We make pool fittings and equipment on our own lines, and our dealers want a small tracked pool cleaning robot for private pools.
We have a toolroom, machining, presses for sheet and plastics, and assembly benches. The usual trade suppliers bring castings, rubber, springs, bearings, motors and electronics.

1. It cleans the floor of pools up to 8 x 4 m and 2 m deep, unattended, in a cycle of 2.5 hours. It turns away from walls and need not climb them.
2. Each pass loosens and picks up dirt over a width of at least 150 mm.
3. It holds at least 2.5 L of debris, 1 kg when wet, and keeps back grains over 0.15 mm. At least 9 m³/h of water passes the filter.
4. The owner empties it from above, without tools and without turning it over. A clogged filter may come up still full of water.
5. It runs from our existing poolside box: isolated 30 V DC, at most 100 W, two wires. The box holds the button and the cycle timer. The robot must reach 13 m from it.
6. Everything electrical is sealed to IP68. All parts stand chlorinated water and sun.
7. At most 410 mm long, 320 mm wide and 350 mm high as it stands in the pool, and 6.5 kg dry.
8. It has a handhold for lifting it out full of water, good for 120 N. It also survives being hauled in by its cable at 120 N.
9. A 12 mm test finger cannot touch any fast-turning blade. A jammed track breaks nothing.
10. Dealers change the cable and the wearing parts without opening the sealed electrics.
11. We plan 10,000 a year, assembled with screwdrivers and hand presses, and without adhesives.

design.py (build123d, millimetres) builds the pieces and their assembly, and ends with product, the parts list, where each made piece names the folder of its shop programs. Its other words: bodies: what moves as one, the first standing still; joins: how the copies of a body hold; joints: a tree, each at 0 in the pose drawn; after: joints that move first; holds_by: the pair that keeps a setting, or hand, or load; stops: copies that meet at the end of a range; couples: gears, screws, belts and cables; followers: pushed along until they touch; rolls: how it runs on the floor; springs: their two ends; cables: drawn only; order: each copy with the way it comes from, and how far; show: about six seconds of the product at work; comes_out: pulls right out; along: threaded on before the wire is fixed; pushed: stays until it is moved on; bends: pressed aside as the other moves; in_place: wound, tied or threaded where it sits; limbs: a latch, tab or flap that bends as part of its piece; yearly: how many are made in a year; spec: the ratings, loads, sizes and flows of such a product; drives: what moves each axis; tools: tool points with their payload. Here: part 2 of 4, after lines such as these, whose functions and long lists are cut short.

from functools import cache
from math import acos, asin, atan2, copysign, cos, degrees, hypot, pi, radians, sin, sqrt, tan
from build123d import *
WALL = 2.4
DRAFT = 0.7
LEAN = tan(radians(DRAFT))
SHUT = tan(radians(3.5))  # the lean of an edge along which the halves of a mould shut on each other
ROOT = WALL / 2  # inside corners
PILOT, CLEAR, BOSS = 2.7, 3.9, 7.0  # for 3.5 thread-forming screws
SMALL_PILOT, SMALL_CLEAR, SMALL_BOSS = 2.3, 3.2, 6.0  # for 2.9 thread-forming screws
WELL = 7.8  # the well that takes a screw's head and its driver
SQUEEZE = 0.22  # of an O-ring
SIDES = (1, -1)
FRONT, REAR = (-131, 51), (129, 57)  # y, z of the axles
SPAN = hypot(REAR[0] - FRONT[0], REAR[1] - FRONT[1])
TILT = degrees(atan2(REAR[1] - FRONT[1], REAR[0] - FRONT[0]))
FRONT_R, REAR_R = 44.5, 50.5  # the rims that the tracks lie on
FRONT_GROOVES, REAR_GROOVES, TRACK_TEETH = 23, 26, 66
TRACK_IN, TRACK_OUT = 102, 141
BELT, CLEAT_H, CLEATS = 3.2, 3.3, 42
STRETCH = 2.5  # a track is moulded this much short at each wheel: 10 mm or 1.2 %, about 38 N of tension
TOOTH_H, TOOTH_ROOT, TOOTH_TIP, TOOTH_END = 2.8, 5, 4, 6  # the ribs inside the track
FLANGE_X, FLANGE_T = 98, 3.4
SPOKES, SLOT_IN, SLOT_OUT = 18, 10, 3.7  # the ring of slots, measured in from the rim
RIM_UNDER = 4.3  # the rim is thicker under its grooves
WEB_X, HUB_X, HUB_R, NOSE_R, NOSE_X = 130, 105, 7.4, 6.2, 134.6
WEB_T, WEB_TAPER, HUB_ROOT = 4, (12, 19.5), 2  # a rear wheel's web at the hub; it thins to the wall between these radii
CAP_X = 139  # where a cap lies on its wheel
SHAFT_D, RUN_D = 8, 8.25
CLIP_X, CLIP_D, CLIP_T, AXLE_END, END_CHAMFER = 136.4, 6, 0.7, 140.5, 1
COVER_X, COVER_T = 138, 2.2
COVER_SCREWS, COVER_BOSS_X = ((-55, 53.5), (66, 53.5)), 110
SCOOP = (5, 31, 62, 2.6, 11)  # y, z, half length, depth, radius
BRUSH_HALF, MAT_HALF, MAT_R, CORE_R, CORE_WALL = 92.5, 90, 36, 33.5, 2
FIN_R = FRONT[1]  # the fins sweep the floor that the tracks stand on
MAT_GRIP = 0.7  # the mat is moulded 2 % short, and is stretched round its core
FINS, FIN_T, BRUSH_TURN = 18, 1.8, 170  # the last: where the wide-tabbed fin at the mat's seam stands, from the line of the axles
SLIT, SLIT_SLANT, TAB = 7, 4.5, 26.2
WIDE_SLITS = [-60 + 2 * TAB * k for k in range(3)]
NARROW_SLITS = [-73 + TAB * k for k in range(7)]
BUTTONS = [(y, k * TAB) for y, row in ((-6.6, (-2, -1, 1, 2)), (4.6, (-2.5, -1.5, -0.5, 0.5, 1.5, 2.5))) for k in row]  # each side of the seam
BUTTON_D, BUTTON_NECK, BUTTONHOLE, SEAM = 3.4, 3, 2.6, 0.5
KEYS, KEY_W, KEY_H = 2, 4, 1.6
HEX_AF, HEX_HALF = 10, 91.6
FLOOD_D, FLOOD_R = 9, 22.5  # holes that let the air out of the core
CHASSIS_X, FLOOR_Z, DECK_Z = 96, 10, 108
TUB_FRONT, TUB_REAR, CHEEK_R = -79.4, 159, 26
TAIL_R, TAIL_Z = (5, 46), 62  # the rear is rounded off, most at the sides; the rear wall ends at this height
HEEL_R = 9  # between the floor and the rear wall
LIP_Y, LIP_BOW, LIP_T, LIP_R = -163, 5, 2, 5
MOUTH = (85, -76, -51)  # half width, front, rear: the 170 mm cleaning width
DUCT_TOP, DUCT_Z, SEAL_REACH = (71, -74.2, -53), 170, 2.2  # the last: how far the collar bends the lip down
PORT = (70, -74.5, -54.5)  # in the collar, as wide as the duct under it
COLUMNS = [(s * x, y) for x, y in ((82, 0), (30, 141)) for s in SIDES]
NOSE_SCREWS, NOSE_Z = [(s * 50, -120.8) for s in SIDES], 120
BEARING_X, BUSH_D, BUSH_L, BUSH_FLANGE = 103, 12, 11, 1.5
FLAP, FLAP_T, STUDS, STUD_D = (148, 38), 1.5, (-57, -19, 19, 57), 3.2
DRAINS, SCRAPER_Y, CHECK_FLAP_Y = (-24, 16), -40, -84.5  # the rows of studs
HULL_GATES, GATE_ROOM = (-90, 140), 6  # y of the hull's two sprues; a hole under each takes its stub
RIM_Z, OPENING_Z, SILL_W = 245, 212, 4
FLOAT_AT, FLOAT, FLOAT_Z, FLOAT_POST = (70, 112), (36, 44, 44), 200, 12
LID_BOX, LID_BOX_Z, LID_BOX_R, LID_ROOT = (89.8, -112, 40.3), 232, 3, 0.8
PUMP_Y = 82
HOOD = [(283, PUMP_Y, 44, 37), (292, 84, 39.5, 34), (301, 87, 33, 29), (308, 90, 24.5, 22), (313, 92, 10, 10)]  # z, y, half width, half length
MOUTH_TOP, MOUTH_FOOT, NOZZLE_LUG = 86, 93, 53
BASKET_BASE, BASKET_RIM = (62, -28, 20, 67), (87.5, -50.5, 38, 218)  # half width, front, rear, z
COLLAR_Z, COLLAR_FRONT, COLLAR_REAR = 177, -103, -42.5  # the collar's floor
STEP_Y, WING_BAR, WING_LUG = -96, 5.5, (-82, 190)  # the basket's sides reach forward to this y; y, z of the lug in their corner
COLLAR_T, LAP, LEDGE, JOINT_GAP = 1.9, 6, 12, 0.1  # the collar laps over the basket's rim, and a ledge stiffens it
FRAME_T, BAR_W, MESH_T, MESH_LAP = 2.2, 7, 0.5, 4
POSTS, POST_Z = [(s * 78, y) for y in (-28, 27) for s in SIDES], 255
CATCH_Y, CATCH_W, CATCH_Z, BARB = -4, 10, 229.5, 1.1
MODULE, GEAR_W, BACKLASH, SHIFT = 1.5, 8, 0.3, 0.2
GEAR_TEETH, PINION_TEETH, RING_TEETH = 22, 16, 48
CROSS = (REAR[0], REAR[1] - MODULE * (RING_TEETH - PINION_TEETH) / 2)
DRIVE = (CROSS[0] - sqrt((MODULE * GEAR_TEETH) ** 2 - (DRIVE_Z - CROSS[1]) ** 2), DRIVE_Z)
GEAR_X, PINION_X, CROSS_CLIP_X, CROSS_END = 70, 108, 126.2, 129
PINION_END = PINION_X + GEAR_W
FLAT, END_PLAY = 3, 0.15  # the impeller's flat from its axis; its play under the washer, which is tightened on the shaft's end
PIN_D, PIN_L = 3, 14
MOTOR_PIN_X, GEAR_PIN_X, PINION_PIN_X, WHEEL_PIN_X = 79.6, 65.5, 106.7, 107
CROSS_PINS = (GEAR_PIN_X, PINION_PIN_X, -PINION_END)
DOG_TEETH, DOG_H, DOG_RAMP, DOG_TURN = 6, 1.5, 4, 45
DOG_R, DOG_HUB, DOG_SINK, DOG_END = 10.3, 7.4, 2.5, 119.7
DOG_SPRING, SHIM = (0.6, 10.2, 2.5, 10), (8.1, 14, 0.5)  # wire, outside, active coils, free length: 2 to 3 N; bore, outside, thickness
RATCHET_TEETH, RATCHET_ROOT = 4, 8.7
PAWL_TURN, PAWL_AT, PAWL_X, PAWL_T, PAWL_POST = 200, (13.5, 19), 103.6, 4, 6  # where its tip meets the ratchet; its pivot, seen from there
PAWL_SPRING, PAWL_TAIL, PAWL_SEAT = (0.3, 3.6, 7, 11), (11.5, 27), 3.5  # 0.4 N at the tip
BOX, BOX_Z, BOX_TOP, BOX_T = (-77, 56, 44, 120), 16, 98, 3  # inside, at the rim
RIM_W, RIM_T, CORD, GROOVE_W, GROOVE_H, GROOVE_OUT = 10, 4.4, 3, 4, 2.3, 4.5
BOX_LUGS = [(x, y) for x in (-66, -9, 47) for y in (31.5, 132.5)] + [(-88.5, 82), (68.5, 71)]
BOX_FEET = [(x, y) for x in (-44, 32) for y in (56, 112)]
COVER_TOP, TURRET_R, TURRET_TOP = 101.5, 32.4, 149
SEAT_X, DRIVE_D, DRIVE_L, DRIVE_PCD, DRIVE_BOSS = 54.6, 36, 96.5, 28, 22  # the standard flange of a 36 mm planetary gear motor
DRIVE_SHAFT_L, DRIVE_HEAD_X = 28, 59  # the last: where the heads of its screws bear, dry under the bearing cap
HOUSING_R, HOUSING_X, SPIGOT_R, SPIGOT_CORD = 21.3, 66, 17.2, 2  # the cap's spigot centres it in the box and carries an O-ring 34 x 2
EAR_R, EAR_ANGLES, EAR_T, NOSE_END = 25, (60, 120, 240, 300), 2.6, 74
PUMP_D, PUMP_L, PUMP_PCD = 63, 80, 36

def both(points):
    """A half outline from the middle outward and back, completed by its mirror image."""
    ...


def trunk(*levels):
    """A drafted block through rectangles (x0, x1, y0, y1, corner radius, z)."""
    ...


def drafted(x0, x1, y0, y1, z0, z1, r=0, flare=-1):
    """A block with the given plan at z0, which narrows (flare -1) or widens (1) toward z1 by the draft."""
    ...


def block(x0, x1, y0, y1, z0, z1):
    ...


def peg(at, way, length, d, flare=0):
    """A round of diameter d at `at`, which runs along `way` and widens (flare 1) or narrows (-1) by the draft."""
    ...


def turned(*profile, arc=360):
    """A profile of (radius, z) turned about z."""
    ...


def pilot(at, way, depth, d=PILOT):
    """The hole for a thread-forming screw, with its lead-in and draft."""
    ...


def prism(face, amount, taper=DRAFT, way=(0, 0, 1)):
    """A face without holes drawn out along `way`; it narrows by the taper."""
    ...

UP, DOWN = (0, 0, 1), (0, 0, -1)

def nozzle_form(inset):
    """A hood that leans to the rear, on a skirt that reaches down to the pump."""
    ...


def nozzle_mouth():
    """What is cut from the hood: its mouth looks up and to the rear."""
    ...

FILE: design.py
def make_nozzle():
    with BuildPart() as nozzle:
        add(nozzle_form(0))
        with BuildSketch(Plane((0, PUMP_Y, RIM_Z - WALL))):
            Ellipse(HOOD[0][2] + 3, HOOD[0][3] + 3)  # the flange closes the gap to the body
            SlotCenterToCenter(2 * NOZZLE_LUG, 11)
            with GridLocations(2 * NOZZLE_LUG, 1, 2, 1):
                Circle(CLEAR / 2, mode=Mode.SUBTRACT)
        extrude(amount=WALL)
        add([nozzle_form(WALL), nozzle_mouth()], mode=Mode.SUBTRACT)
    return nozzle.part


def make_float():
    with BuildPart() as foam:
        with BuildSketch():
            RectangleRounded(*FLOAT[:2], 6)
        extrude(amount=FLOAT[2], taper=1.5)
        add(peg((0, 0, 0), UP, FLOAT[2], 0.92 * FLOAT_POST, 1), mode=Mode.SUBTRACT)
    return foam.part


# ---------------------------------------------------------------- running gear


def gear_wire(teeth, z, shift=0, thin=BACKLASH / 2, tip=1, root=1.25, shrink=0):
    """An involute outline at height z with a tooth on +x; tip and root in modules. shrink sets the whole outline in, for draft."""
    r, pressure = MODULE * teeth / 2, radians(20)
    base, top, bottom = r * cos(pressure), r + MODULE * (tip + shift) - shrink, r - MODULE * (root - shift) - shrink
    involute = lambda a: tan(a) - a
    half = lambda q: (MODULE * (pi / 2 + 2 * shift * tan(pressure))
        - thin - 2.2 * shrink) / (2 * r) + involute(pressure) - involute(acos(min(base / q, 1)))
    at = lambda q, a: Vector(q * cos(a), q * sin(a), z)
    start, edges = max(base, bottom), []
    for k in range(teeth):
        a, step = 2 * pi * k / teeth, 2 * pi / teeth
        rise, fall = ([at(q, a + s * half(q)) for q in (start, (start + top) / 2, top)] for s in (-1, 1))
        edges += [Edge.make_three_point_arc(*rise), Edge.make_three_point_arc(rise[2], at(top, a), fall[2]), Edge.make_three_point_arc(*fall[::-1])]
        edges.append(Edge.make_three_point_arc(fall[0], at(bottom, a + step / 2), at(start, a + step - half(start))))
    return Wire(edges)


def groove_bars(r, count, start):
    """The grooves of a wheel's rim for the track's ribs; they run out through the flange."""
    root, tip, length = TOOTH_ROOT / 2 + 0.7, TOOTH_TIP / 2 + 0.6, TRACK_OUT - TOOTH_END + 0.4 - start
    face = Face(Wire.make_polygon([(r - TOOTH_H - 0.45, -tip, start), (r + 0.35, -root, start),
        (r + 0.35, root, start), (r - TOOTH_H - 0.45, tip, start)]))
    bar = prism(face, length, 0.55)
    return [bar.rotate(Axis.Z, 180 * (count % 2) + 360 * k / count) for k in range(count)]


def pin_slot(mouth, floor, half=10):
    """The slot across a hub that takes a cross pin."""
    return drafted(-PIN_D / 2 - 0.15, PIN_D / 2 + 0.15, -half, half, mouth, floor)


def wheel(r, grooves, ring):
    """A drum that is open toward the chassis, a ring of slots round it, and a grooved rim with an inner flange."""
    drum, top = r - SLOT_IN, FLANGE_X + FLANGE_T
    with BuildPart() as part:
        add(turned((drum - 2, FLANGE_X), (r + 2.7, FLANGE_X), (r + 3.6, FLANGE_X + 1), (r + 3.6, top), (r + 0.15, top),
            (r - 0.3, TRACK_OUT - 0.6), (r - 0.9, TRACK_OUT), (drum + 1, TRACK_OUT),
                   (drum + 0.5, CAP_X + 1.2), (drum + 0.5, CAP_X + 0.9), (drum + 0.85, CAP_X + 0.85), (drum + 0.85, CAP_X), (drum - 2.3, CAP_X),
                   (drum - 2.4, WEB_X + WALL), (NOSE_R - 0.1, WEB_X + WALL), (NOSE_R - 0.1, NOSE_X - 0.4),
                   (NOSE_R - 0.35, NOSE_X), (RUN_D / 2, NOSE_X),
                   (RUN_D / 2, HUB_X + 0.5), (RUN_D / 2 + 0.5, HUB_X), (HUB_R - 0.3, HUB_X), (HUB_R, WEB_X), (drum - 2.4, WEB_X)))
        pocket = slot_pocket(r)
        add([pocket.rotate(Axis.Z, 360 * k / SPOKES) for k in range(SPOKES)] + groove_bars(r, grooves, FLANGE_X - 1), mode=Mode.SUBTRACT)
        if ring:  # teeth inside the drum
            teeth = lambda z, shrink: gear_wire(RING_TEETH, z, SHIFT, -BACKLASH / 2 - 0.1, 1.2, 0.9, shrink)
            add(peg((0, 0, PINION_X - 1), UP, WEB_X - PINION_X + 1.5, 2 * drum - 3)
                - Solid.make_loft([teeth(PINION_X - 1, 0), teeth(WEB_X + 0.5, 0.25)], ruled=True))
            inner = WEB_X + WALL - WEB_T  # the pinion leaves no room for ribs, so the web thickens toward the hub
            add(turned((HUB_R - 1, inner), (WEB_TAPER[0], inner), (WEB_TAPER[1], WEB_X), (HUB_R - 1, WEB_X)))
            fillet(part.edges().filter_by_position(Axis.Z, inner - 0.1, inner + 0.1).sort_by(SortBy.LENGTH)[0], HUB_ROOT)
        else:  # ribs, and the slot for the cross pin
            add([drafted(HUB_R - 1, drum - 1.5, -0.9, 0.9, WEB_X, WEB_X - 14).rotate(Axis.Z, 60 * k) for k in range(6)])
            add(pin_slot(HUB_X - 1, WHEEL_PIN_X + 2).rotate(Axis.Z, BRUSH_TURN), mode=Mode.SUBTRACT)
    return part.part


def slot_pocket(r):
    """One of the slots between a wheel's drum and rim."""
    wires = []
    for z, inset, rim in ((TRACK_OUT + 1, 0, SLOT_OUT - 0.1), (TRACK_OUT - TOOTH_END + 1, 0.05, RIM_UNDER), (FLANGE_X + WALL, 0.45, RIM_UNDER)):
        at = lambda q, s: Vector(q, 0, z).rotate(Axis.Z, s * (180 / SPOKES - degrees((0.65 + inset) / q)))
        a, b = r - SLOT_IN + 0.3 + inset, r - rim - inset
        wires.append(Wire([Edge.make_three_point_arc(at(a, -1), at(a, 0), at(a, 1)), Edge.make_line(at(a, 1), at(b, 1)),
            Edge.make_three_point_arc(at(b, 1), at(b, 0), at(b, -1)), Edge.make_line(at(b, -1), at(a, -1))]))
    return Solid.make_loft(wires, ruled=True)


def make_front_wheel():
    return wheel(FRONT_R, FRONT_GROOVES, ring=False)


def make_rear_wheel():
    return wheel(REAR_R, REAR_GROOVES, ring=True)


def hub_cap(r):
    """A glossy ring that swells from the slots and dips to a well round the axle's end; its edge snaps under the spokes."""
    edge, floor, crown = r - SLOT_IN + 0.3, WEB_X + WALL, 0.6 * (r - SLOT_IN)
    with BuildPart() as cap:
        with BuildSketch(Plane.XZ):
            with BuildLine():
                Spline((edge, TRACK_OUT), (crown, TRACK_OUT + 2.4), (14, TRACK_OUT + 1.2), (10, TRACK_OUT - 2))
                Polyline((10, TRACK_OUT - 2), (9.6, floor + 2), (NOSE_R, floor + 2), (NOSE_R, floor), (11.6, floor), (11.9, TRACK_OUT - 2.8))
                Spline((11.9, TRACK_OUT - 2.8), (15, TRACK_OUT - 0.6), (crown, TRACK_OUT + 0.4), (edge - 2.5, TRACK_OUT - 1.3))
                Polyline((edge - 2.5, TRACK_OUT - 1.3), (edge - 2.2, CAP_X), (edge + 0.2, CAP_X), (edge + 0.5, CAP_X + 0.4),
                    (edge + 0.5, CAP_X + 0.8), (edge + 0.05, CAP_X + 0.85), (edge, TRACK_OUT))
            make_face()
        revolve(axis=Axis.Z)
    return cap.part


def make_front_cap():
    return hub_cap(FRONT_R)


def make_rear_cap():
    return hub_cap(REAR_R)


def make_axle_plug():
    start, top, grip = CLIP_X + 0.9, AXLE_END + 1.5, 0.97 * SHAFT_D / 2
    with BuildPart() as plug:  # soft, and moulded 3 % under the axle
        add(peg((0, 0, start), UP, top - start, 11, -1))
        with BuildSketch(Plane.XY.offset(start)):  # the grip
            SlotOverall(16, 3.4, rotation=90)
        extrude(amount=top - start + 1.6, taper=3)
        add(turned((0, start), (SHAFT_D / 2 + 0.2, start), (grip, start + 0.4), (grip, AXLE_END + 0.3), (0, AXLE_END + 0.3)), mode=Mode.SUBTRACT)
    return plug.part


RISE = asin((REAR_R - FRONT_R) / SPAN)  # of each run of a track against the line of its axles


def loop(grow, z, short=STRETCH):
    """A track's inner face, grown outward, in the track's own frame: the front axle at the origin, the rear one on +x."""
    at = lambda x, r, a: Vector(x + copysign(short, SPAN / 2 - x) + (r + grow) * cos(a), (r + grow) * sin(a), z)
    a = pi / 2 + RISE
    return Wire([Edge.make_three_point_arc(at(0, FRONT_R, a), at(0, FRONT_R, pi), at(0, FRONT_R, -a)),
        Edge.make_line(at(0, FRONT_R, -a), at(SPAN, REAR_R, -a)),
                 Edge.make_three_point_arc(at(SPAN, REAR_R, -a), at(SPAN, REAR_R, 0), at(SPAN, REAR_R, a)),
                 Edge.make_line(at(SPAN, REAR_R, a), at(0, FRONT_R, a))])


def round_track(count, grow):
    """Evenly spaced planes on a track, from its front over the top: x across it, z outward."""
    front, run, rear = (FRONT_R + grow) * (pi / 2 - RISE), (SPAN - 2 * STRETCH) * cos(RISE), (REAR_R + grow) * (pi / 2 + RISE)
    planes = []
    for k in range(count):
        s = 2 * (front + run + rear) * min(k, count - k) / count
        a = pi - min(s, front) / (FRONT_R + grow) - max(s - front - run, 0) / (REAR_R + grow)
        share = min(max(s - front, 0) / run, 1)
        out = Vector(cos(a), sin(a) * (1 if 2 * k <= count else -1))
        planes.append(Plane(Vector(STRETCH + (SPAN - 2 * STRETCH) * share, 0, (TRACK_IN + TRACK_OUT) / 2)
            + out * (FRONT_R + grow + (REAR_R - FRONT_R) * share), x_dir=UP, z_dir=out))
    return planes


def upright(plane):
    # On the two runs a cleat leans by a degree, to stand along the way of the mould's slide
    return Plane(plane.origin, x_dir=UP, z_dir=(0, plane.z_dir.Y, 0)) if abs(plane.z_dir.X) < 0.2 else plane


def make_track():
    half = (TRACK_OUT - TRACK_IN) / 2
    with BuildPart() as cleat:  # a Y whose fork opens toward +x
        with BuildSketch(Plane.XY.offset(-1.6)):
            with BuildLine():
                stem = ThreePointArc((-half, 2.1), (-10, 2.5), (-2, 4.6))
                flank = ThreePointArc(stem @ 1, (8, 6.9), (half, 7.8))
                fork = ThreePointArc((half, 4.5), (10, 3.9), (2.5, 2.3))
                mirror([stem, flank, fork, Line(flank @ 1, fork @ 0)], Plane.XZ)
                ThreePointArc(fork @ 1, (0.6, 0), (2.5, -2.3))
                Line(stem @ 0, (-half, -2.1))
            make_face()
        extrude(amount=CLEAT_H + 2.6)
    with BuildPart() as rib:
        with BuildSketch(Plane.YZ):
            Polygon((-TOOTH_ROOT / 2 - 0.3, 0.5), (-TOOTH_TIP / 2, -TOOTH_H - BELT / 2),
                (TOOTH_TIP / 2, -TOOTH_H - BELT / 2), (TOOTH_ROOT / 2 + 0.3, 0.5), align=None)
        extrude(amount=half - TOOTH_END, both=True, taper=DRAFT)
    with BuildPart() as tread:  # the cleats fall away toward both edges
        extrude(Face(loop(BELT + CLEAT_H, TRACK_IN + 0.8)), amount=2 * half - 1.6, dir=UP)
        chamfer([e for face in tread.faces().filter_by(Axis.Z) for e in face.edges()], CLEAT_H - 0.4)
    with BuildPart() as track:
        add([upright(plane).location * Rot(0, 0, 180 * (k % 2)) * cleat.part for k, plane in enumerate(round_track(CLEATS, BELT))])
        add(tread.part, mode=Mode.INTERSECT)
        extrude(Face(loop(BELT, TRACK_IN), [loop(0, TRACK_IN)]), amount=2 * half, dir=UP)
        add([plane.location * rib.part for plane in round_track(TRACK_TEETH, BELT / 2)])
    return track.part


def on_axis(at, side=1, turn=TILT):
    """The place of a piece on a cross axis at (y, z), on the left (1) or right (-1), turned about +x."""
    return Plane((0, *at), x_dir=(0, cos(radians(turn)), sin(radians(turn))), z_dir=(side, 0, 0)).location


def cover_plan(inset, x):
    """A side cover's outline, inside the track and between the wheels."""
    with BuildSketch(Plane.YZ.offset(x)) as plan:
        add(Plane.YZ.to_local_coords(on_axis(FRONT) * Face(loop(-0.7 - inset, 0, short=0))))
        with Locations(((FRONT[0] + REAR[0]) / 2 - 5 + inset, 0)):
            Rectangle(SPAN - 49 - 7 * inset, 300, mode=Mode.INTERSECT)
        for at, r in ((FRONT, FRONT_R), (REAR, REAR_R)):
            with Locations(at):
                Circle(r + 1 + inset, mode=Mode.SUBTRACT)
    return plan.sketch.face()


def scoop(grow):
    """The shallow lens that is sunk in a side cover."""
    y, z, half, depth, r = SCOOP
    with BuildPart() as lens:
        with BuildSketch(Plane((COVER_X + r - depth, y, z), x_dir=(0, 1, 0), z_dir=(1, 0, 0))):
            with BuildLine():
                end, reach = r + grow - 1.25 * depth, 1.12 * half
                ThreePointArc((-reach, end), (0, r + grow), (reach, end))
                Polyline((reach, end), (reach, 0), (-reach, 0), (-reach, end))
            make_face()
        revolve(axis=Axis((COVER_X + r - depth, y, z), (0, 1, 0)))
    return lens.part


def make_left_cover():
    back = COVER_X - COVER_T
    with BuildPart() as cover:
        add(block(back, COVER_X, -140, 140, -10, 120))
        for at, r in ((FRONT, FRONT_R), (REAR, REAR_R)):  # the face swells toward each wheel
            with BuildSketch(Plane((0, *at), x_dir=(0, 1, 0), z_dir=DOWN)):
                with BuildLine():
                    Spline((r, COVER_X + 2), (r + 4, COVER_X + 1.7), (r + 9, COVER_X + 0.5), (r + 15, COVER_X - 0.05))
                    Polyline((r + 15, COVER_X - 0.05), (r + 15, back + 1), (r, back + 1), (r, COVER_X + 2))
                make_face()
            revolve(axis=Axis((0, *at), (1, 0, 0)))
        add(scoop(COVER_T) & block(120, COVER_X - 1, -90, 90, 0, 60))
        add(scoop(0), mode=Mode.SUBTRACT)
        add(prism(cover_plan(0, 130), 12, way=(1, 0, 0)), mode=Mode.INTERSECT)
        for s in SIDES:  # rails that back the track's runs
            rail = Plane((0, s * (FRONT_R - TOOTH_H - 1.9) / cos(RISE), 0), x_dir=(cos(RISE), s * sin(RISE), 0)).location
            add(on_axis(FRONT) * rail * drafted(44, SPAN - 48, -1.1, 1.1, back + 0.5, TRACK_IN + 2))
        add([peg((COVER_BOSS_X, *at), (1, 0, 0), back + 0.5 - COVER_BOSS_X, WELL + 3, 1) for at in COVER_SCREWS])
        add([peg((COVER_BOSS_X + WALL, *at), (1, 0, 0), 30, WELL - 0.8, 1) for at in COVER_SCREWS], mode=Mode.SUBTRACT)
        add([peg((COVER_BOSS_X, *at), (1, 0, 0), 5, CLEAR) for at in COVER_SCREWS], mode=Mode.SUBTRACT)
    return cover.part


def make_right_cover():
    with BuildPart() as cover:
        add(mirror(make_left_cover(), Plane.YZ, mode=Mode.PRIVATE))
    return cover.part


def key_face(r, gap=0):
    """A round of radius r with the key grooves of the brush core."""
    with BuildSketch() as face:
        Circle(r)
        with PolarLocations(r, KEYS):
            Rectangle(2 * KEY_H, KEY_W + gap, mode=Mode.SUBTRACT)
    return face.sketch.face()


def buttons(d=BUTTON_NECK, top=0):
    """The studs that the mat's two edges are buttoned on; with a narrower neck and a longer head, its holes."""
    neck, head = d / 2, BUTTON_D / 2
    stud = turned((0, -2), (neck, -2), (neck, 1.3), (head, 1.5), (head, 1.9 + top), (neck, 2.4 + top), (0, 2.4 + top))
    return [Plane((sqrt(CORE_R**2 - y**2), y, z), z_dir=(1, 0, 0)).location * stud for y, z in BUTTONS]


def make_brush_mat():
    fins = []
    for slits in (WIDE_SLITS, NARROW_SLITS):
        with BuildPart() as fin:
            with BuildSketch(Plane.XZ):
                root, tip = MAT_R - 0.5, FIN_R
                Polygon((root, -MAT_HALF), (tip, -BRUSH_HALF), (tip, MAT_HALF - 2.5), (root, MAT_HALF), align=None)
                for z in slits:
                    Polygon((root, z + SLIT_SLANT - SLIT / 2), (tip, z - SLIT / 2), (tip, z + SLIT / 2 + 9 * (z > 80)),
                        (root, z + SLIT_SLANT + SLIT / 2), align=None, mode=Mode.SUBTRACT)
            extrude(amount=FIN_T / 2, both=True)
        fins.append(fin.part)
    with BuildPart() as mat:
        with BuildSketch():
            Circle(MAT_R)
            add(key_face(CORE_R - MAT_GRIP, -0.3), mode=Mode.SUBTRACT)
        extrude(amount=MAT_HALF, both=True)
        add([*buttons(BUTTONHOLE, 2), block(0, FIN_R, -KEY_W / 2 + 0.15, -KEY_W / 2 + 0.15 - SEAM, -BRUSH_HALF, BRUSH_HALF)], mode=Mode.SUBTRACT)
        add(block(-GATE_ROOM / 3, GATE_ROOM / 3, 0, CORE_R - MAT_GRIP + 1.4, -MAT_HALF, MAT_HALF), mode=Mode.SUBTRACT)  # clears the core's gate
        add([fins[k % 2].rotate(Axis.Z, 360 * k / FINS) for k in range(FINS)])
    return mat.part


def core_bore(side):
    """Half of the brush core's bore, which narrows toward the middle."""
    levels = ((0, LEAN * MAT_HALF), (side * MAT_HALF, 0))
    return Solid.make_loft([key_face(CORE_R - CORE_WALL - g, 4 + 2 * g).outer_wire().translate((0, 0, z)) for z, g in levels], ruled=True)


def make_brush_core():
    with BuildPart() as core:
        extrude(key_face(CORE_R), amount=MAT_HALF - 0.4, both=True)
        add(buttons())
        add([core_bore(s) for s in SIDES], mode=Mode.SUBTRACT)
    return core.part


def make_brush_end():
    face, inner = HEX_HALF, MAT_HALF - 0.4
    with BuildPart() as end:
        with BuildSketch(Plane.XY.offset(inner)):
            Circle(MAT_R - 1)
        extrude(amount=face - inner)
        spigot = Pos(0, 0, inner - 3) * key_face(CORE_R - CORE_WALL - 0.05, 4.2)
        extrude(spigot, amount=3)
        add(peg((0, 0, inner), DOWN, 3, 2 * (CORE_R - CORE_WALL - KEY_H - 1.6), 1), mode=Mode.SUBTRACT)
        add(peg((0, 0, inner), DOWN, 14, HEX_AF + 6.5, -1))
        add([drafted(7, CORE_R - CORE_WALL - 2.4, -0.8, 0.8, inner, inner - 3).rotate(Axis.Z, 60 * k + 30) for k in range(6)])
        with BuildSketch(Plane.XY.offset(face)):
            RegularPolygon(HEX_AF / 2 + 0.25, 6, major_radius=False)
        extrude(amount=-17, taper=0.55, mode=Mode.SUBTRACT)
        with PolarLocations(FLOOD_R, 6):
            Cylinder(FLOOD_D / 2, 2 * face, mode=Mode.SUBTRACT)
    return end.part


def shaft_end(start, groove, end):
    """A shaft's end from `start` outward as (radius, z): the journal, the groove for a DIN 6799 clip, and the tip."""
    r = SHAFT_D / 2
    return [(r, start), (r, groove), (CLIP_D / 2, groove), (CLIP_D / 2, groove + CLIP_T + 0.1),
        (r, groove + CLIP_T + 0.1), (r, end - END_CHAMFER), (r - END_CHAMFER, end), (0, end)]


def shaft(groove, end):
    half = shaft_end(HEX_HALF, groove, end)[1:]
    return turned(*[(r, -z) for r, z in half[::-1]], *half)


def pin_hole(z):
    return peg((0, -10, z), (0, 1, 0), 20, PIN_D)


def make_front_shaft():
    with BuildPart() as part:
        add(shaft(CLIP_X, AXLE_END))
        with BuildSketch():
            RegularPolygon(HEX_AF / 2, 6, major_radius=False)
        extrude(amount=HEX_HALF, both=True)
        add(pin_hole(WHEEL_PIN_X), mode=Mode.SUBTRACT)
    return part.part


def make_rear_axle():
    with BuildPart() as part:
        add(shaft(CLIP_X, AXLE_END))
    return part.part


def make_cross_shaft():
    with BuildPart() as part:
        add(shaft(CROSS_CLIP_X, CROSS_END))
        add([pin_hole(z) for z in CROSS_PINS], mode=Mode.SUBTRACT)
    return part.part


def bush_key(gap=0):
    """The key that keeps a bush from turning; the wheel or pinion outside it keeps it in its seat."""
    return block(BUSH_D / 2 - 0.5, BUSH_D / 2 + 1 + gap, -1 - gap, 1 + gap, BEARING_X - 3 - 3 * gap, BEARING_X)


def make_bush():
    end, top = BEARING_X - BUSH_L, BEARING_X + BUSH_FLANGE
    with BuildPart() as bush:
        add(turned((RUN_D / 2, top - 7), (RUN_D / 2 + 0.08, end + 0.4), (RUN_D / 2 + 0.4, end),
            (BUSH_D / 2 - 0.5, end), (BUSH_D / 2 - 0.1, end + 0.8),
                   (BUSH_D / 2 + 0.04, BEARING_X - 6), (BUSH_D / 2 + 0.04, BEARING_X), (7.7, BEARING_X),
                   (7.7, top), (RUN_D / 2 + 0.3, top), (RUN_D / 2, top - 0.3)))
        add(bush_key())
    return bush.part


def bore(z0, z1, d=SHAFT_D + 0.15, flat=False):
    """A bore for an 8 mm shaft, with or without its flat: a straight land in the middle, and draft toward each end."""
    middle, land, wires = (z0 + z1) / 2, min(3.5, 0.4 * (z1 - z0)), []
    for z in (z0, middle - land, middle + land, z1):
        g = 0.01 * (abs(z - middle) - land)
        r, x = d / 2 + g, FLAT + 0.08 + g
        a, b = (x, sqrt(r * r - x * x), z), (x, -sqrt(r * r - x * x), z)
        wires.append(Wire([Edge.make_three_point_arc(a, (-r, 0, z), b), Edge.make_line(b, a)] if flat else [Edge.make_circle(r, Plane.XY.offset(z))]))
    return Solid.make_loft(wires, ruled=True)


def gear(teeth, z, shift=0):
    return Solid.extrude(Face(gear_wire(teeth, z, shift)), (0, 0, GEAR_W))


def make_motor_gear():
    top, web = GEAR_X + GEAR_W, NOSE_END + 0.4
    with BuildPart() as part:  # dished, so that its teeth stand over the bearing cap's nose
        add(gear(GEAR_TEETH, GEAR_X))
        add(peg((0, 0, top), UP, DRIVE_END - top, PIN_L + 1, -1))
        add([peg((0, 0, web), DOWN, GEAR_W, 22, 1), bore(web, DRIVE_END), pin_slot(DRIVE_END, MOTOR_PIN_X - PIN_D / 2 - 0.1)], mode=Mode.SUBTRACT)
    return part.part


def make_shaft_gear():
    start, top, end = GEAR_PIN_X - 2, GEAR_X + GEAR_W, BEARING_X - BUSH_L - 0.4
    with BuildPart() as part:
        add(gear(GEAR_TEETH, GEAR_X))
        for z, way in ((GEAR_X, 1), (top, -1)):
            add(turned((7, z), (12, z), (11.8, z + way * 2.7), (7.2, z + way * 2.7)), mode=Mode.SUBTRACT)
        add([peg((0, 0, GEAR_X), DOWN, GEAR_X - start, PIN_L, -1), peg((0, 0, top), UP, end - top, 13, -1)])
        add([bore(start, end), pin_slot(start, GEAR_PIN_X + PIN_D / 2 + 0.1)], mode=Mode.SUBTRACT)
    return part.part


def coring(inner, outer, mouth, floor):
    """Six pockets that keep a pinion's walls even."""
    pockets = turned((inner, mouth), (outer, mouth), (outer - 0.1, floor), (inner + 0.1, floor))
    return pockets - [drafted(inner - 1, outer + 1, -0.8, 0.8, floor, mouth).rotate(Axis.Z, 60 * k) for k in range(6)]


def make_wheel_pinion():
    start, end = BEARING_X + BUSH_FLANGE + 0.1, CROSS_CLIP_X - 0.2
    with BuildPart() as part:
        add(gear(PINION_TEETH, PINION_X, SHIFT))
        add([peg((0, 0, PINION_X), DOWN, PINION_X - start, PIN_L + 1, -1), peg((0, 0, PINION_END), UP, end - PINION_END, 13, -1)])
        add([coring(6.6, 8.4, PINION_END, PINION_X + WALL), bore(start, end), pin_slot(start, PINION_PIN_X + PIN_D / 2 + 0.1, PIN_L / 2 + 1)],
            mode=Mode.SUBTRACT)
    return part.part


def dog_teeth(z, way, inner, turn):
    """Face teeth that stand up (1) or hang down (-1) from height z: square where they drive, sloped where they slip."""
    flank = [(0, -0.5), (0, DOG_H), (-0.6, DOG_H), (-DOG_RAMP, 0), (-DOG_RAMP, -0.5)]
    tooth = Solid.extrude(Face(Wire.make_polygon([(inner - 2, way * y, z + way * h) for y, h in flank])), (DOG_R, 0, 0))
    tooth &= turned((inner, z - 3), (DOG_R, z - 3), (DOG_R, z + 3), (inner, z + 3))
    return [tooth.rotate(Axis.Z, turn + 360 * k / DOG_TEETH) for k in range(DOG_TEETH)]


def ratchet_wire(z, shrink):
    """The ratchet's outline at height z, with a tooth just past the pawl's tip. shrink sets it in, for draft."""
    step, edges = 360 / RATCHET_TEETH, []
    at = lambda r, a: Vector(r - shrink, 0, z).rotate(Axis.Z, CROSS_TURN - PAWL_TURN - 2 + a - degrees(shrink / r))
    for a in (step * k for k in range(RATCHET_TEETH)):
        edges.append(Edge.make_three_point_arc(at(RATCHET_ROOT, a), at((RATCHET_ROOT + DOG_R) / 2, a + step / 2), at(DOG_R, a + step)))
        edges.append(Edge.make_line(at(DOG_R, a + step), at(RATCHET_ROOT, a + step)))
    return Wire(edges)


def make_clutch_pinion():
    start, floor = BEARING_X + BUSH_FLANGE + 0.1, PINION_END - DOG_SINK
    with BuildPart() as part:  # loose on the shaft, with the pawl's ratchet on one side and the dog's teeth on the other
        add(gear(PINION_TEETH, PINION_X, SHIFT))
        add(Solid.make_loft([ratchet_wire(start, LEAN * (PINION_X - start)), ratchet_wire(PINION_X, 0)], ruled=True))
        add(dog_teeth(PINION_END, 1, DOG_HUB + 0.2, DOG_TURN - 0.5))
        add([peg((0, 0, floor), UP, DOG_SINK, 2 * DOG_HUB + 0.4), coring(5.9, 7.3, start, floor - WALL), bore(start, floor, RUN_D)], mode=Mode.SUBTRACT)
    return part.part


def make_clutch_dog():
    start, disc = PINION_END - DOG_SINK + 0.3, PINION_END + DOG_H + 0.1
    with BuildPart() as part:  # it slides on the shaft's cross pin
        add(turned((0, start), (DOG_HUB - 0.4, start), (DOG_HUB, start + 0.4), (DOG_HUB, disc), (DOG_R + 0.1, disc),
            (DOG_R + 0.1, DOG_END), (0, DOG_END)))
        add(dog_teeth(disc, -1, DOG_HUB - 0.4, DOG_TURN))
        add([bore(start, DOG_END, RUN_D), pin_slot(start, disc + 0.2, DOG_HUB + 0.1)], mode=Mode.SUBTRACT)
    return part.part

def make_pawl():
    (x, y), (tail, reach), tip = PAWL_AT, PAWL_TAIL, RATCHET_ROOT + 0.1
    with BuildPart() as pawl:
        with BuildSketch(Plane.XY.offset(PAWL_X)):
            Polygon((tip, 0), (tip + 3, 0), (x + 2, y), (x + 1.5, reach + 2.5), (tail, reach + 2.5), (tail, y), (tip + 1.2, y - 4), align=None)
            with Locations(PAWL_AT):
                Circle(PAWL_POST / 2 + 2.2)
                Circle(PAWL_POST / 2 + 0.1, mode=Mode.SUBTRACT)
        extrude(amount=PAWL_T)
        add(peg((tail, reach, PAWL_X + PAWL_T / 2), (-1, 0, 0), 5, PAWL_SPRING[1] - 2 * PAWL_SPRING[0] - 0.3))  # guides the spring
    return pawl.part


DOG_FITTED, PAWL_FITTED = CROSS_CLIP_X - SHIM[2] - DOG_END, PAWL_TAIL[0] - PAWL_SEAT
PAWL = on_axis(CROSS, -1, PAWL_TURN)
PAWL_TOP = PAWL_X + PAWL_T + 0.2
PAWL_SPRING_SEAT = PAWL * Plane((PAWL_SEAT, PAWL_TAIL[1], PAWL_X + PAWL_T / 2), z_dir=(1, 0, 0)).location


def make_clutch_spring():
    return ring(DOG_SPRING[1] - 2 * DOG_SPRING[0], DOG_SPRING[1], DOG_FITTED)


def make_pawl_spring():
    return ring(PAWL_SPRING[1] - 2 * PAWL_SPRING[0], PAWL_SPRING[1], PAWL_FITTED)


def pawl_mount():
    """The pawl's post on the chassis, and the channel that seats its spring."""
    y, foot = PAWL_TAIL[1], CHASSIS_X - 1
    post = peg((*PAWL_AT, PAWL_X - 0.1), DOWN, PAWL_X - 0.1 - foot, PAWL_POST + 2, 1) + peg((*PAWL_AT, foot), UP, PAWL_TOP - foot, PAWL_POST)
    channel = drafted(PAWL_SEAT - 1.8, PAWL_SEAT + 2.6, y - 3.8, y + 3.8, PAWL_TOP, foot, flare=1)
    return [PAWL * post, PAWL * (channel - drafted(PAWL_SEAT - 0.03, PAWL_SEAT + 5, y - 2.1, y + 2.1, PAWL_TOP, foot))]


def duct_level(grow, z):
    """The inlet duct's bore at height z, grown outward, as a level for trunk()."""
    x, front, rear = (a + (b - a) * (z - FLOOR_Z) / (DUCT_Z - FLOOR_Z) for a, b in zip(MOUTH, DUCT_TOP))
    return (-x - grow, x + grow, front - grow, rear + grow, 4 + grow, z)


def duct(grow, z0, z1):
    return trunk(duct_level(grow, z0), duct_level(grow, z1))


def port_level(grow, z):
    x, front, rear = PORT
    return (-x - grow, x + grow, front - grow, rear + grow, 3 + grow, z)


def make_duct_seal():
    """A sleeve that is stretched over the duct's top. The collar bends its lip down, and the water presses it tight."""
    foot, root, lip = DUCT_Z - 7, DUCT_Z + 1.5, COLLAR_Z + SEAL_REACH
    with BuildPart() as seal:
        add(trunk(duct_level(WALL + 1.3, foot), duct_level(WALL + 1.5, DUCT_Z - 2.5), port_level(7.6, root), port_level(4.1, lip)))
        add(duct(WALL - 0.5, foot, DUCT_Z), mode=Mode.SUBTRACT)
        add(trunk(duct_level(1.2, DUCT_Z), duct_level(1.2, root - 0.4), port_level(6.1, root), port_level(2.9, lip)), mode=Mode.SUBTRACT)
    return seal.part


def tub(inset):
    """The chassis tub; its outer sides are upright, since slides form them."""
    lean, floor = 0.01 * (DECK_Z - FLOOR_Z), FLOOR_Z + inset
    x, r = CHASSIS_X - inset, ROOT * bool(inset)
    with BuildPart() as form:
        add(trunk((-x + lean * bool(inset), x - lean * bool(inset), TUB_FRONT + lean + inset, TUB_REAR - lean - inset, 0, floor),
            (-x, x, TUB_FRONT + inset, TUB_REAR - inset, 0, DECK_Z)))
        fillet(form.edges().group_by(Axis.Z)[0].sort_by(Axis.Y)[-1], HEEL_R - inset)
        if inset:
            fillet([e for e in form.edges() if e.center().Z < DECK_Z - 1 and (abs(e.center().X) > 1 or e.center().Y < 0)], r)
    return form.solid()


def tail_section(x, rear, inset=0):
    """The rounded rear of the chassis at x, from the deck down to under the rear wall's edge."""
    r, top, y, foot = TAIL_R[0] + (TAIL_R[1] - TAIL_R[0]) * (x / CHASSIS_X) ** 2 - inset, DECK_Z - inset, rear - inset, TAIL_Z - 4 - inset
    at = lambda a: Vector(x, y - 0.6 - r + r * sin(radians(a)), top - r + r * cos(radians(a)))
    corners = [at(88), (x, y, foot), (x, 60 - inset, foot), (x, 60 - inset, top), at(0)]
    return Wire([Edge.make_three_point_arc(at(0), at(44), at(88)), *Wire.make_polygon(corners, close=False).edges()])


def tail_cut():
    """What the tub lacks at its rear: the corners over the rounded sides, and the rear wall's upper part."""
    x = CHASSIS_X - WALL - 0.9
    corner = block(-110, 110, 100, 200, TAIL_Z + 1, 130) - Solid.extrude(Face(tail_section(CHASSIS_X, TUB_REAR + 0.5)).translate((20, 0, 0)), (-240, 0, 0))
    return corner + drafted(-x - 0.5, x + 0.5, TUB_REAR - 8, 200, TAIL_Z, 130, flare=1)


def side_holes(side):
    """The holes through one side of the chassis."""
    way = (side, 0, 0)
    seats = [Plane((0, *at), z_dir=way).location * turned((0, CHASSIS_X - 5), (d / 2, CHASSIS_X - 5), (d / 2, end - 0.5), (d / 2 + 0.5, end),
        (0, end)) for at, d, end in ((FRONT, BUSH_D, BEARING_X), (CROSS, BUSH_D, BEARING_X), (REAR, SHAFT_D + 0.15, HUB_X - 0.5))]
    seats += [on_axis(at, side, 0) * bush_key(0.1) for at in (FRONT, CROSS)]
    seats += [PAWL * pilot((*PAWL_AT, PAWL_TOP), DOWN, PAWL_TOP - CHASSIS_X, SMALL_PILOT)] * (side < 0)
    return seats + [pilot((side * COVER_BOSS_X, *at), (-side, 0, 0), COVER_BOSS_X - CHASSIS_X) for at in COVER_SCREWS]


def column_top(y):
    """The rear columns carry the rear deck under the hull."""
    return DECK_Z - WALL * (y > REAR[0])


def make_chassis():
    with BuildPart() as chassis:
        add(tub(0))
        with BuildSketch(Plane.XY.offset(DECK_Z)) as lip:  # the lip over the brush
            with BuildLine():
                ThreePointArc((-CHASSIS_X, LIP_Y), (0, LIP_Y - LIP_BOW), (CHASSIS_X, LIP_Y))
                Polyline((CHASSIS_X, LIP_Y), (CHASSIS_X, TUB_FRONT + 1), (-CHASSIS_X, TUB_FRONT + 1), (-CHASSIS_X, LIP_Y))
            make_face()
            fillet([v for v in lip.vertices() if v.Y == LIP_Y], LIP_R)
        extrude(amount=-LIP_T - WALL)
        with BuildSketch(Plane.XY.offset(DECK_Z - LIP_T)):
            with BuildLine():
                x, y = CHASSIS_X - WALL, LIP_Y + WALL + 0.3
                ThreePointArc((-x, y), (0, LIP_Y - LIP_BOW + WALL), (x, y))
                Polyline((x, y), (x, TUB_FRONT), (-x, TUB_FRONT), (-x, y))
            make_face()
            fillet([v for v in vertices() if v.Y == y], LIP_R - WALL)
        extrude(amount=-WALL, mode=Mode.SUBTRACT)
        with BuildPart(mode=Mode.PRIVATE) as cheek:
            with BuildSketch(Plane.YZ.offset(CHASSIS_X)):
                with BuildLine():
                    nose = CenterArc(FRONT, CHEEK_R, 181, 78)
                    Polyline(nose @ 1, (TUB_FRONT + 1.5, FLOOR_Z), (TUB_FRONT + 1.5, DECK_Z - 1), (LIP_Y + LIP_R, DECK_Z - 1), nose @ 0)
                make_face()
            extrude(amount=-4)
            split(bisect_by=Plane((CHASSIS_X - 3.3, 0, DECK_Z), z_dir=(1, 0, 0.01)))
        add([cheek.part, cheek.part.mirror(Plane.YZ)])
        add([tub(WALL), tail_cut(), peg((0, HULL_GATES[0], DECK_Z), DOWN, 5, GATE_ROOM)], mode=Mode.SUBTRACT)
        add(duct(WALL, FLOOR_Z + 1, DUCT_Z))
        for s in SIDES:  # bearing bosses, bosses for the side covers and ribs
            start, way = s * (CHASSIS_X - 1), (s, 0, 0)
            add([peg((start, *at), way, end - CHASSIS_X + 1, d, -1)
                for at, d, end in ((FRONT, 18, BEARING_X), (CROSS, 18, BEARING_X), (REAR, 14.4, HUB_X - 0.5))])
            add([peg((start, *at), way, COVER_BOSS_X - CHASSIS_X + 1, BOSS + 0.8, -1) for at in COVER_SCREWS])
            add([Plane.YZ.location * drafted(y - 0.9, y + 0.9, FLOOR_Z + 8, DECK_Z - 16, start, s * (CHASSIS_X + 5))
                for y in (COVER_SCREWS[0][0], -15, 26, COVER_SCREWS[1][0])])
        add(pawl_mount())
        for x, y in COLUMNS:  # hollow columns for the hull's screws
            top = column_top(y)
            add(peg((x, y, top), DOWN, top - FLOOR_Z - 1, WELL + 4, 1))
            add([peg((x, y, top - WALL), DOWN, 100, WELL, 1), peg((x, y, top), DOWN, 5, CLEAR)], mode=Mode.SUBTRACT)
        add([drafted(-80, 80, y - 0.9, y + 0.9, FLOOR_Z + 1, FLOOR_Z + 5.5) for y in (-31, 9.5, 46, 84)])
        fillet(chassis.edges(Select.NEW), ROOT / 2)
        add([turned((BOSS / 2 + 0.3, 0), (BOSS / 2 + 2.2, 0), (BOSS / 2 + 2.1, 3), (BOSS / 2 + 0.7, 3)).moved(Pos(*at, FLOOR_Z + WALL))
            for at in BOX_FEET])
        add([duct(0, FLOOR_Z, DUCT_Z), *side_holes(1), *side_holes(-1)], mode=Mode.SUBTRACT)
        with BuildSketch(Plane.XY.offset(FLOOR_Z)):  # drain grilles, stud holes and the motor unit's screw holes
            with Locations(*[(0, y + 18) for y in DRAINS]):
                with GridLocations(16, 1, 8, 1):
                    RectangleRounded(12, 16, 2)
            with Locations(*[(x, y) for x in STUDS for y in (*DRAINS, SCRAPER_Y)]):
                Circle(STUD_D / 2)
            with Locations(*BOX_FEET):
                Circle(CLEAR / 2)
        extrude(amount=WALL, mode=Mode.SUBTRACT)
        add([peg((*at, NOSE_Z), DOWN, NOSE_Z - DECK_Z, BOSS + 0.4, 1) - pilot((*at, NOSE_Z), DOWN, 11.6) for at in NOSE_SCREWS])
    return chassis.part


def deck_form(inset):
    return Solid.make_loft([tail_section(x, TUB_REAR - WALL - 0.8, inset) for x in (-CHASSIS_X, 0, CHASSIS_X)])


def make_rear_deck():
    """A rounded cowl that closes the tub behind the hull; its skirt drops in between the tub's sides and inside its rear wall."""
    x = CHASSIS_X - WALL - 0.8
    with BuildPart() as deck:
        add(deck_form(0))
        add(deck_form(WALL), mode=Mode.SUBTRACT)
        with BuildSketch(Plane.XY.offset(TAIL_Z - 5)):
            Polygon(*both([(41, 129), (75, 97), (75, 70), (x, 70), (x, TUB_REAR)]), align=None)
            with Locations(*[at for at in COLUMNS if at[1] > REAR[0]]):
                Circle(CLEAR / 2, mode=Mode.SUBTRACT)
            with Locations((0, HULL_GATES[1])):
                Circle(GATE_ROOM / 2, mode=Mode.SUBTRACT)
        extrude(amount=60, mode=Mode.INTERSECT)
    return deck.part


def stud(x, way):
    """A rubber stud that is pulled through a wall, from z = 0 along `way`."""
    r = STUD_D / 2
    return Plane((x, 0, 0), z_dir=way).location * turned((0, 0), (r, 0), (r, WALL), (r + 0.6, WALL),
        (r + 0.6, WALL + 0.5), (0.9, WALL + 3), (0, WALL + 3))


def make_flap():
    with BuildPart() as flap:
        with BuildSketch():
            with Locations((0, FLAP[1] / 2 - 4.5)):
                RectangleRounded(*FLAP, 3)
        extrude(amount=-FLAP_T)
        add([stud(x, UP) for x in STUDS])
    return flap.part


def make_scraper():
    with BuildPart() as scraper:
        with BuildSketch(Plane.YZ):
            Polygon((-5, 0), (-5, -2), (1, -2), (1.8, 1 - FLOOR_Z), (3, 1 - FLOOR_Z), (3.6, -2), (6, -2), (6, 0), align=None)
        extrude(amount=MOUTH[0], both=True)
        add([stud(x, UP) for x in STUDS])
    return scraper.part


# ---------------------------------------------------------------- basket


BAND_Z = BASKET_RIM[3] - LAP  # from here up the basket's rim stands upright in the collar


def basket_level(z, inset=0):
    """The basket's plan at height z, as a level for trunk()."""
    share = min((z - BASKET_BASE[3]) / (BAND_Z - BASKET_BASE[3]), 1)
    x, front, rear = (a + (b - a) * share for a, b in zip(BASKET_BASE[:3], BASKET_RIM[:3]))
    inset += LEAN * min(BASKET_RIM[3] - z, LAP)
    return (-x + inset, x - inset, front + inset, rear - inset, 0, z)


def between_sides(inset, foot):
    """The room between the basket's sides, carried on to the front; inside, the rim is bevelled a little."""
    levels = [basket_level(foot, inset), basket_level(BAND_Z, inset), basket_level(BASKET_RIM[3], inset - 0.35 * bool(inset))]
    return trunk(*[(x0, x1, LID_BOX[1], rear, 0, z) for x0, x1, _, rear, _, z in levels])


def basket_form(inset, foot):
    """The front wall ends under the collar's floor; above it, the sides reach forward as wings."""
    return between_sides(inset, foot) - trunk(*[(-100, 100, -120, basket_level(z, inset)[2], 0, z) for z in (BASKET_BASE[3], COLLAR_Z)])


def step_y(z):
    """The wings' front edge, which leans back."""
    return STEP_Y + SHUT * (z - COLLAR_Z)


def basket_room():
    return basket_form(FRAME_T, BASKET_BASE[3] + WALL)


def wall_panel(wall, lap=0):
    """The corners of the windows in the basket's "front", "rear" or left "side" wall, on its inside, grown by `lap`."""
    z0, z1, margin = WINDOW_Z[wall][0] - lap, WINDOW_Z[wall][1] + lap, BAR_W - FRAME_T - lap
    (a0, a1, b0, b1, _, _), (c0, c1, d0, d1, _, _) = basket_level(z0, FRAME_T), basket_level(z1, FRAME_T)
    if wall == "side":
        _, x, knee, _, _, z = basket_level(COLLAR_Z + LAP - lap, FRAME_T)
        wing = [Vector(x, knee + margin, z), Vector(x, step_y(z) + WING_BAR - lap, z), Vector(c1, step_y(z1) + WING_BAR - lap, z1)]
        return [Vector(a1, b1 - margin, z0), Vector(a1, b0 + margin, z0), *wing, Vector(c1, d1 - margin, z1)]
    s, low, high = (1, b0, d0) if wall == "front" else (-1, b1, d1)
    return [Vector(s * (a1 - margin), low, z0), Vector(s * (a0 + margin), low, z0),
        Vector(s * (c0 + margin), high, z1), Vector(s * (c1 - margin), high, z1)]


WINDOW_Z = {wall: (BASKET_BASE[3] + 11, top) for wall, top in (("front", COLLAR_Z - 6), ("rear", BAND_Z - 5), ("side", BAND_Z - 5))}


def windows(wall):
    """The two windows of a wall, drawn outward from its inner face."""
    way = {"front": (0, -90, 0), "rear": (0, 90, 0), "side": (90, 0, 0)}[wall]
    whole = Solid.extrude(Face(Wire.make_polygon(wall_panel(wall))), way)
    if wall == "side":
        return whole - [block(0, 200, -70, 70, 147, 147 + BAR_W), block(0, 200, -120, WING_LUG[0], COLLAR_Z, WING_LUG[1])]
    return whole - block(-BAR_W / 2, BAR_W / 2, -200, 200, 0, 250)


def basket_step(grow=0):
    """What lies ahead of the wings and belongs to the collar."""
    return trunk(*[(-150, 150, -150, step_y(z) + grow, 0, z) for z in (COLLAR_Z - grow, BASKET_RIM[3] + 1)])


def make_basket():
    x, root = LID_BOX[0] + JOINT_GAP, BAND_Z - 1
    with BuildPart() as basket:
        add(basket_form(0, BASKET_BASE[3]))
        with BuildPart(mode=Mode.PRIVATE) as catch:  # reaches round the collar's lap and springs over its barb
            with BuildSketch(Plane.XZ.offset(-CATCH_Y)):
                Polygon((x - 4.5, root - WALL), (x + 2, root - WALL), (x + 2.3, CATCH_Z + 5), (x + 1.6, CATCH_Z + 5),
                    (x + 0.2, CATCH_Z + 2), (x, root), (x - 4.5, root), align=None)
            extrude(amount=CATCH_W, both=True)
            add(drafted(x - 5, x + 4, CATCH_Y - CATCH_W / 2 - 4, CATCH_Y + CATCH_W / 2 + 4, root - WALL, CATCH_Z + 5), mode=Mode.INTERSECT)
            add(catch_window(), mode=Mode.SUBTRACT)
        add([catch.part, catch.part.mirror(Plane.YZ)])
        add([basket_room(), basket_step()], mode=Mode.SUBTRACT)
        add([*map(windows, WINDOW_Z), windows("side").mirror(Plane.YZ)], mode=Mode.SUBTRACT)
        add(meshes(), mode=Mode.SUBTRACT)  # the frame is moulded over their edges
    return basket.part


def catch_window():
    return block(LID_BOX[0], 150, CATCH_Y - CATCH_W / 2 - 0.4, CATCH_Y + CATCH_W / 2 + 0.4, CATCH_Z - 5.5, CATCH_Z + JOINT_GAP)


def mesh_place(wall):
    """The plane that a mesh panel lies on, flush in the wall and with z into the basket, and the panel's corners on it."""
    corners = wall_panel(wall, MESH_LAP)
    plane = Plane(corners[0], x_dir=corners[1] - corners[0], z_dir=(corners[1] - corners[0]).cross(corners[-1] - corners[0]))
    return plane.offset(-MESH_T), [(round(p.X, 2), round(p.Y, 2)) for p in map(plane.to_local_coords, corners)]


def side_mesh_planes():
    """The right panel is the left one turned over."""
    left, flip = mesh_place("side")[0], lambda v: Vector(-v.X, v.Y, v.Z)
    return left, Plane(flip(left.origin + left.z_dir * MESH_T), x_dir=flip(left.x_dir), z_dir=-flip(left.z_dir))


def mesh(wall):
    # 100 micron polyester mesh, drawn as a plain sheet
    with BuildPart() as panel:
        with BuildSketch():
            Polygon(*mesh_place(wall)[1], align=None)
        extrude(amount=MESH_T)
    return panel.part


def meshes():
    """The four panels in their places."""
    return [mesh_place(wall)[0].location * mesh(wall) for wall in ("front", "rear")] + [plane.location * mesh("side") for plane in side_mesh_planes()]


def make_front_mesh():
    return mesh("front")


def make_rear_mesh():
    return mesh("rear")


def make_side_mesh():
    return mesh("side")


def collar_form(inset):
    """Its front is one leaning plane; its sides follow the basket's."""
    (x, front, rear), r, out = LID_BOX, LID_BOX_R - inset, COLLAR_T + JOINT_GAP - inset
    ahead = lambda z: COLLAR_FRONT + (front - COLLAR_FRONT) * (z - COLLAR_Z) / (LID_BOX_Z - COLLAR_Z) + inset
    levels = [(x0, x1, ahead(z), back, r, z) for x0, x1, _, back, _, z in (basket_level(COLLAR_Z + inset, -out), basket_level(BAND_Z, -out))]
    return trunk(*levels, (-x + inset, x - inset, front + inset, rear - inset, r, LID_BOX_Z))


def behind_step(shift=0, top=BASKET_RIM[3]):
    """What lies behind the wings' front edge, or behind a line `shift` further to the rear, up to `top`."""
    return trunk(*[(-110, 110, step_y(z) - JOINT_GAP + shift, 70, 0, z) for z in (COLLAR_Z, top)])


GUSSET_IN, GUSSET_T = FRAME_T + JOINT_GAP, 1.5  # two gussets lap inside the basket's wings and carry the collar's floor


def make_collar():
    (x, _, rear, top), lip = BASKET_RIM, basket_level(COLLAR_Z, -JOINT_GAP)
    with BuildPart() as floor:  # it reaches back between the wings and lies on the basket's front wall
        with BuildSketch(Plane.YZ):
            Polygon((STEP_Y - 1, COLLAR_Z), (COLLAR_REAR, COLLAR_Z), (COLLAR_REAR - 0.15, COLLAR_Z + WALL), (COLLAR_REAR - 4, COLLAR_Z + LAP),
                (STEP_Y + LAP, WING_LUG[1] + 3), (step_y(top) + 1.5, top), (step_y(top) - 1, top), align=None)
        extrude(amount=x, both=True)
        add(between_sides(GUSSET_IN, COLLAR_Z), mode=Mode.INTERSECT)
    with BuildPart() as seat:  # a ledge that the basket's rim bears on, and a jamb for each wing
        add(collar_form(WALL / 2) & behind_step(-2, top + 2))
        edge = between_sides(GUSSET_IN, COLLAR_Z).bounding_box().max.X
        add([behind_step(), drafted(-edge, edge, step_y(top) + 1.5, rear - LEDGE, top, top + 2, flare=1)], mode=Mode.SUBTRACT)
        add(floor.part)
        inner = [basket_level(z, GUSSET_IN + GUSSET_T) for z in (COLLAR_Z + WALL, BAND_Z)] + [basket_level(top, GUSSET_IN + GUSSET_T - 0.4)[:5] + (top + 2,)]
        add(trunk(*[(x0, x1, LID_BOX[1], 0, 0, z) for x0, x1, _, _, _, z in inner]), mode=Mode.SUBTRACT)
    with BuildPart() as collar:
        add(collar_form(0))
        add([collar_form(WALL), behind_step(0, BAND_Z)], mode=Mode.SUBTRACT)
        levels = ((BAND_Z, 0.6), (BAND_Z + 1, 0.09), (top, 0))  # the lap round the basket's rim, with its lead-in
        add(trunk(*[(-x - JOINT_GAP - g, x + JOINT_GAP + g, LID_BOX[1], rear + JOINT_GAP + g, 0, z) for z, g in levels]) & behind_step(), mode=Mode.SUBTRACT)
        add(seat.part)
        half = lip[1] - GUSSET_IN - 1  # a lip backs the basket's front wall
        add(trunk((-half, half, lip[2] - 1.8, lip[2], 0, COLLAR_Z), (1 - half, half - 1, lip[2] - 1.7, lip[2] - 0.4, 0, COLLAR_Z - 3.5)))
        for px, py in POSTS:  # hollow posts that reach the lid's bosses
            add([peg((px, py, POST_Z), DOWN, POST_Z - top, WELL + 3.4, 1),
                drafted(*sorted((px, copysign(LID_BOX[0] - 1.2, px))), py - 1, py + 1, top, LID_BOX_Z - 1)])
            add([peg((px, py, POST_Z - WALL), DOWN, 50, WELL - 0.6, 1), peg((px, py, POST_Z), DOWN, 5, CLEAR)], mode=Mode.SUBTRACT)
        with BuildSketch(Plane.XZ.offset(-CATCH_Y)):  # barbs for the basket's catches
            wall, tip = LID_BOX[0] - 1, LID_BOX[0] + 0.3 + BARB
            for s in SIDES:
                Polygon(*[(s * a, b) for a, b in ((wall, CATCH_Z - 5), (tip, CATCH_Z - 0.6), (tip, CATCH_Z), (wall, CATCH_Z))][::s], align=None)
        extrude(amount=CATCH_W / 2, both=True)
        with BuildSketch(Plane.XY.offset(COLLAR_Z)):  # the port over the duct
            with Locations((0, (PORT[1] + PORT[2]) / 2)):
                RectangleRounded(2 * PORT[0], PORT[2] - PORT[1], 3)
            with Locations(*[(a, CHECK_FLAP_Y) for a in STUDS]):
                Circle(STUD_D / 2)
        extrude(amount=WALL, mode=Mode.SUBTRACT)
    return collar.part


# ---------------------------------------------------------------- motor unit


def box_level(grow, z, lean=True):
    x0, x1, y0, y1 = BOX
    g = grow - LEAN * (BOX_TOP - z) * lean
    return (x0 - g, x1 + g, y0 - g, y1 + g, 5 + g, z)


def box_form(grow, z0, z1):
    """The box's outside or inside, rounded along its floor."""
    with BuildPart() as form:
        add(trunk(box_level(grow, z0), box_level(grow, z1)))
        fillet(form.faces().sort_by(Axis.Z)[0].edges(), BOX_T / 2 + grow / 2)
    return form.solid()


def rim(z):
    """The flange of the box or of its cover, from the joint face to height z, with the screw lugs."""
    depth = abs(z - BOX_TOP)
    lugs = [peg((*at, BOX_TOP), (0, 0, z - BOX_TOP), depth, BOSS + 1.2, -1) for at in BOX_LUGS]
    return [trunk(box_level(RIM_W, BOX_TOP, False), box_level(RIM_W - LEAN * depth, z, False)), *lugs]


DRIVE_AXIS, PUMP_SEAL = on_axis(DRIVE, 1, 0), Pos(0, PUMP_Y, TURRET_TOP)
DRIVE_SCREWS = [DRIVE_AXIS * Rot(0, 0, 90 * k) * Pos(DRIVE_PCD / 2, 0, DRIVE_HEAD_X) for k in range(4)]
EARS = [(EAR_R * cos(radians(a)), EAR_R * sin(radians(a))) for a in EAR_ANGLES]
PUMP_SCREWS = [PUMP_SEAL * Pos(s * PUMP_PCD / 2, 0, 0) for s in SIDES]
SPIGOT_RING_X = HOUSING_X - 0.75 * SPIGOT_CORD


def drive_holes():
    """One stepped pin forms the bores for the motor's boss and the cap's spigot. Within the spigot's play, the bearing sets the cap true to the shaft."""
    boss, fit, seat, step = DRIVE_BOSS / 2 + 0.05, SPIGOT_R + 0.15, SPIGOT_R + (1 - SQUEEZE) * SPIGOT_CORD, HOUSING_X - 1.5 * SPIGOT_CORD
    stepped = turned((0, SEAT_X), (boss, SEAT_X), (boss, DRIVE_HEAD_X), (fit, DRIVE_HEAD_X), (fit, step - 0.3), (fit + 0.3, step), (seat, step),
        (seat, HOUSING_X - 0.6), (seat + 0.4, HOUSING_X), (0, HOUSING_X))
    holes = [DRIVE_AXIS * hole for hole in (stepped, *[pilot((*at, HOUSING_X), DOWN, 8, SMALL_PILOT) for at in EARS])]
    return holes + [place * peg((0, 0, 0), DOWN, DRIVE_HEAD_X - SEAT_X, 3.2) for place in DRIVE_SCREWS]
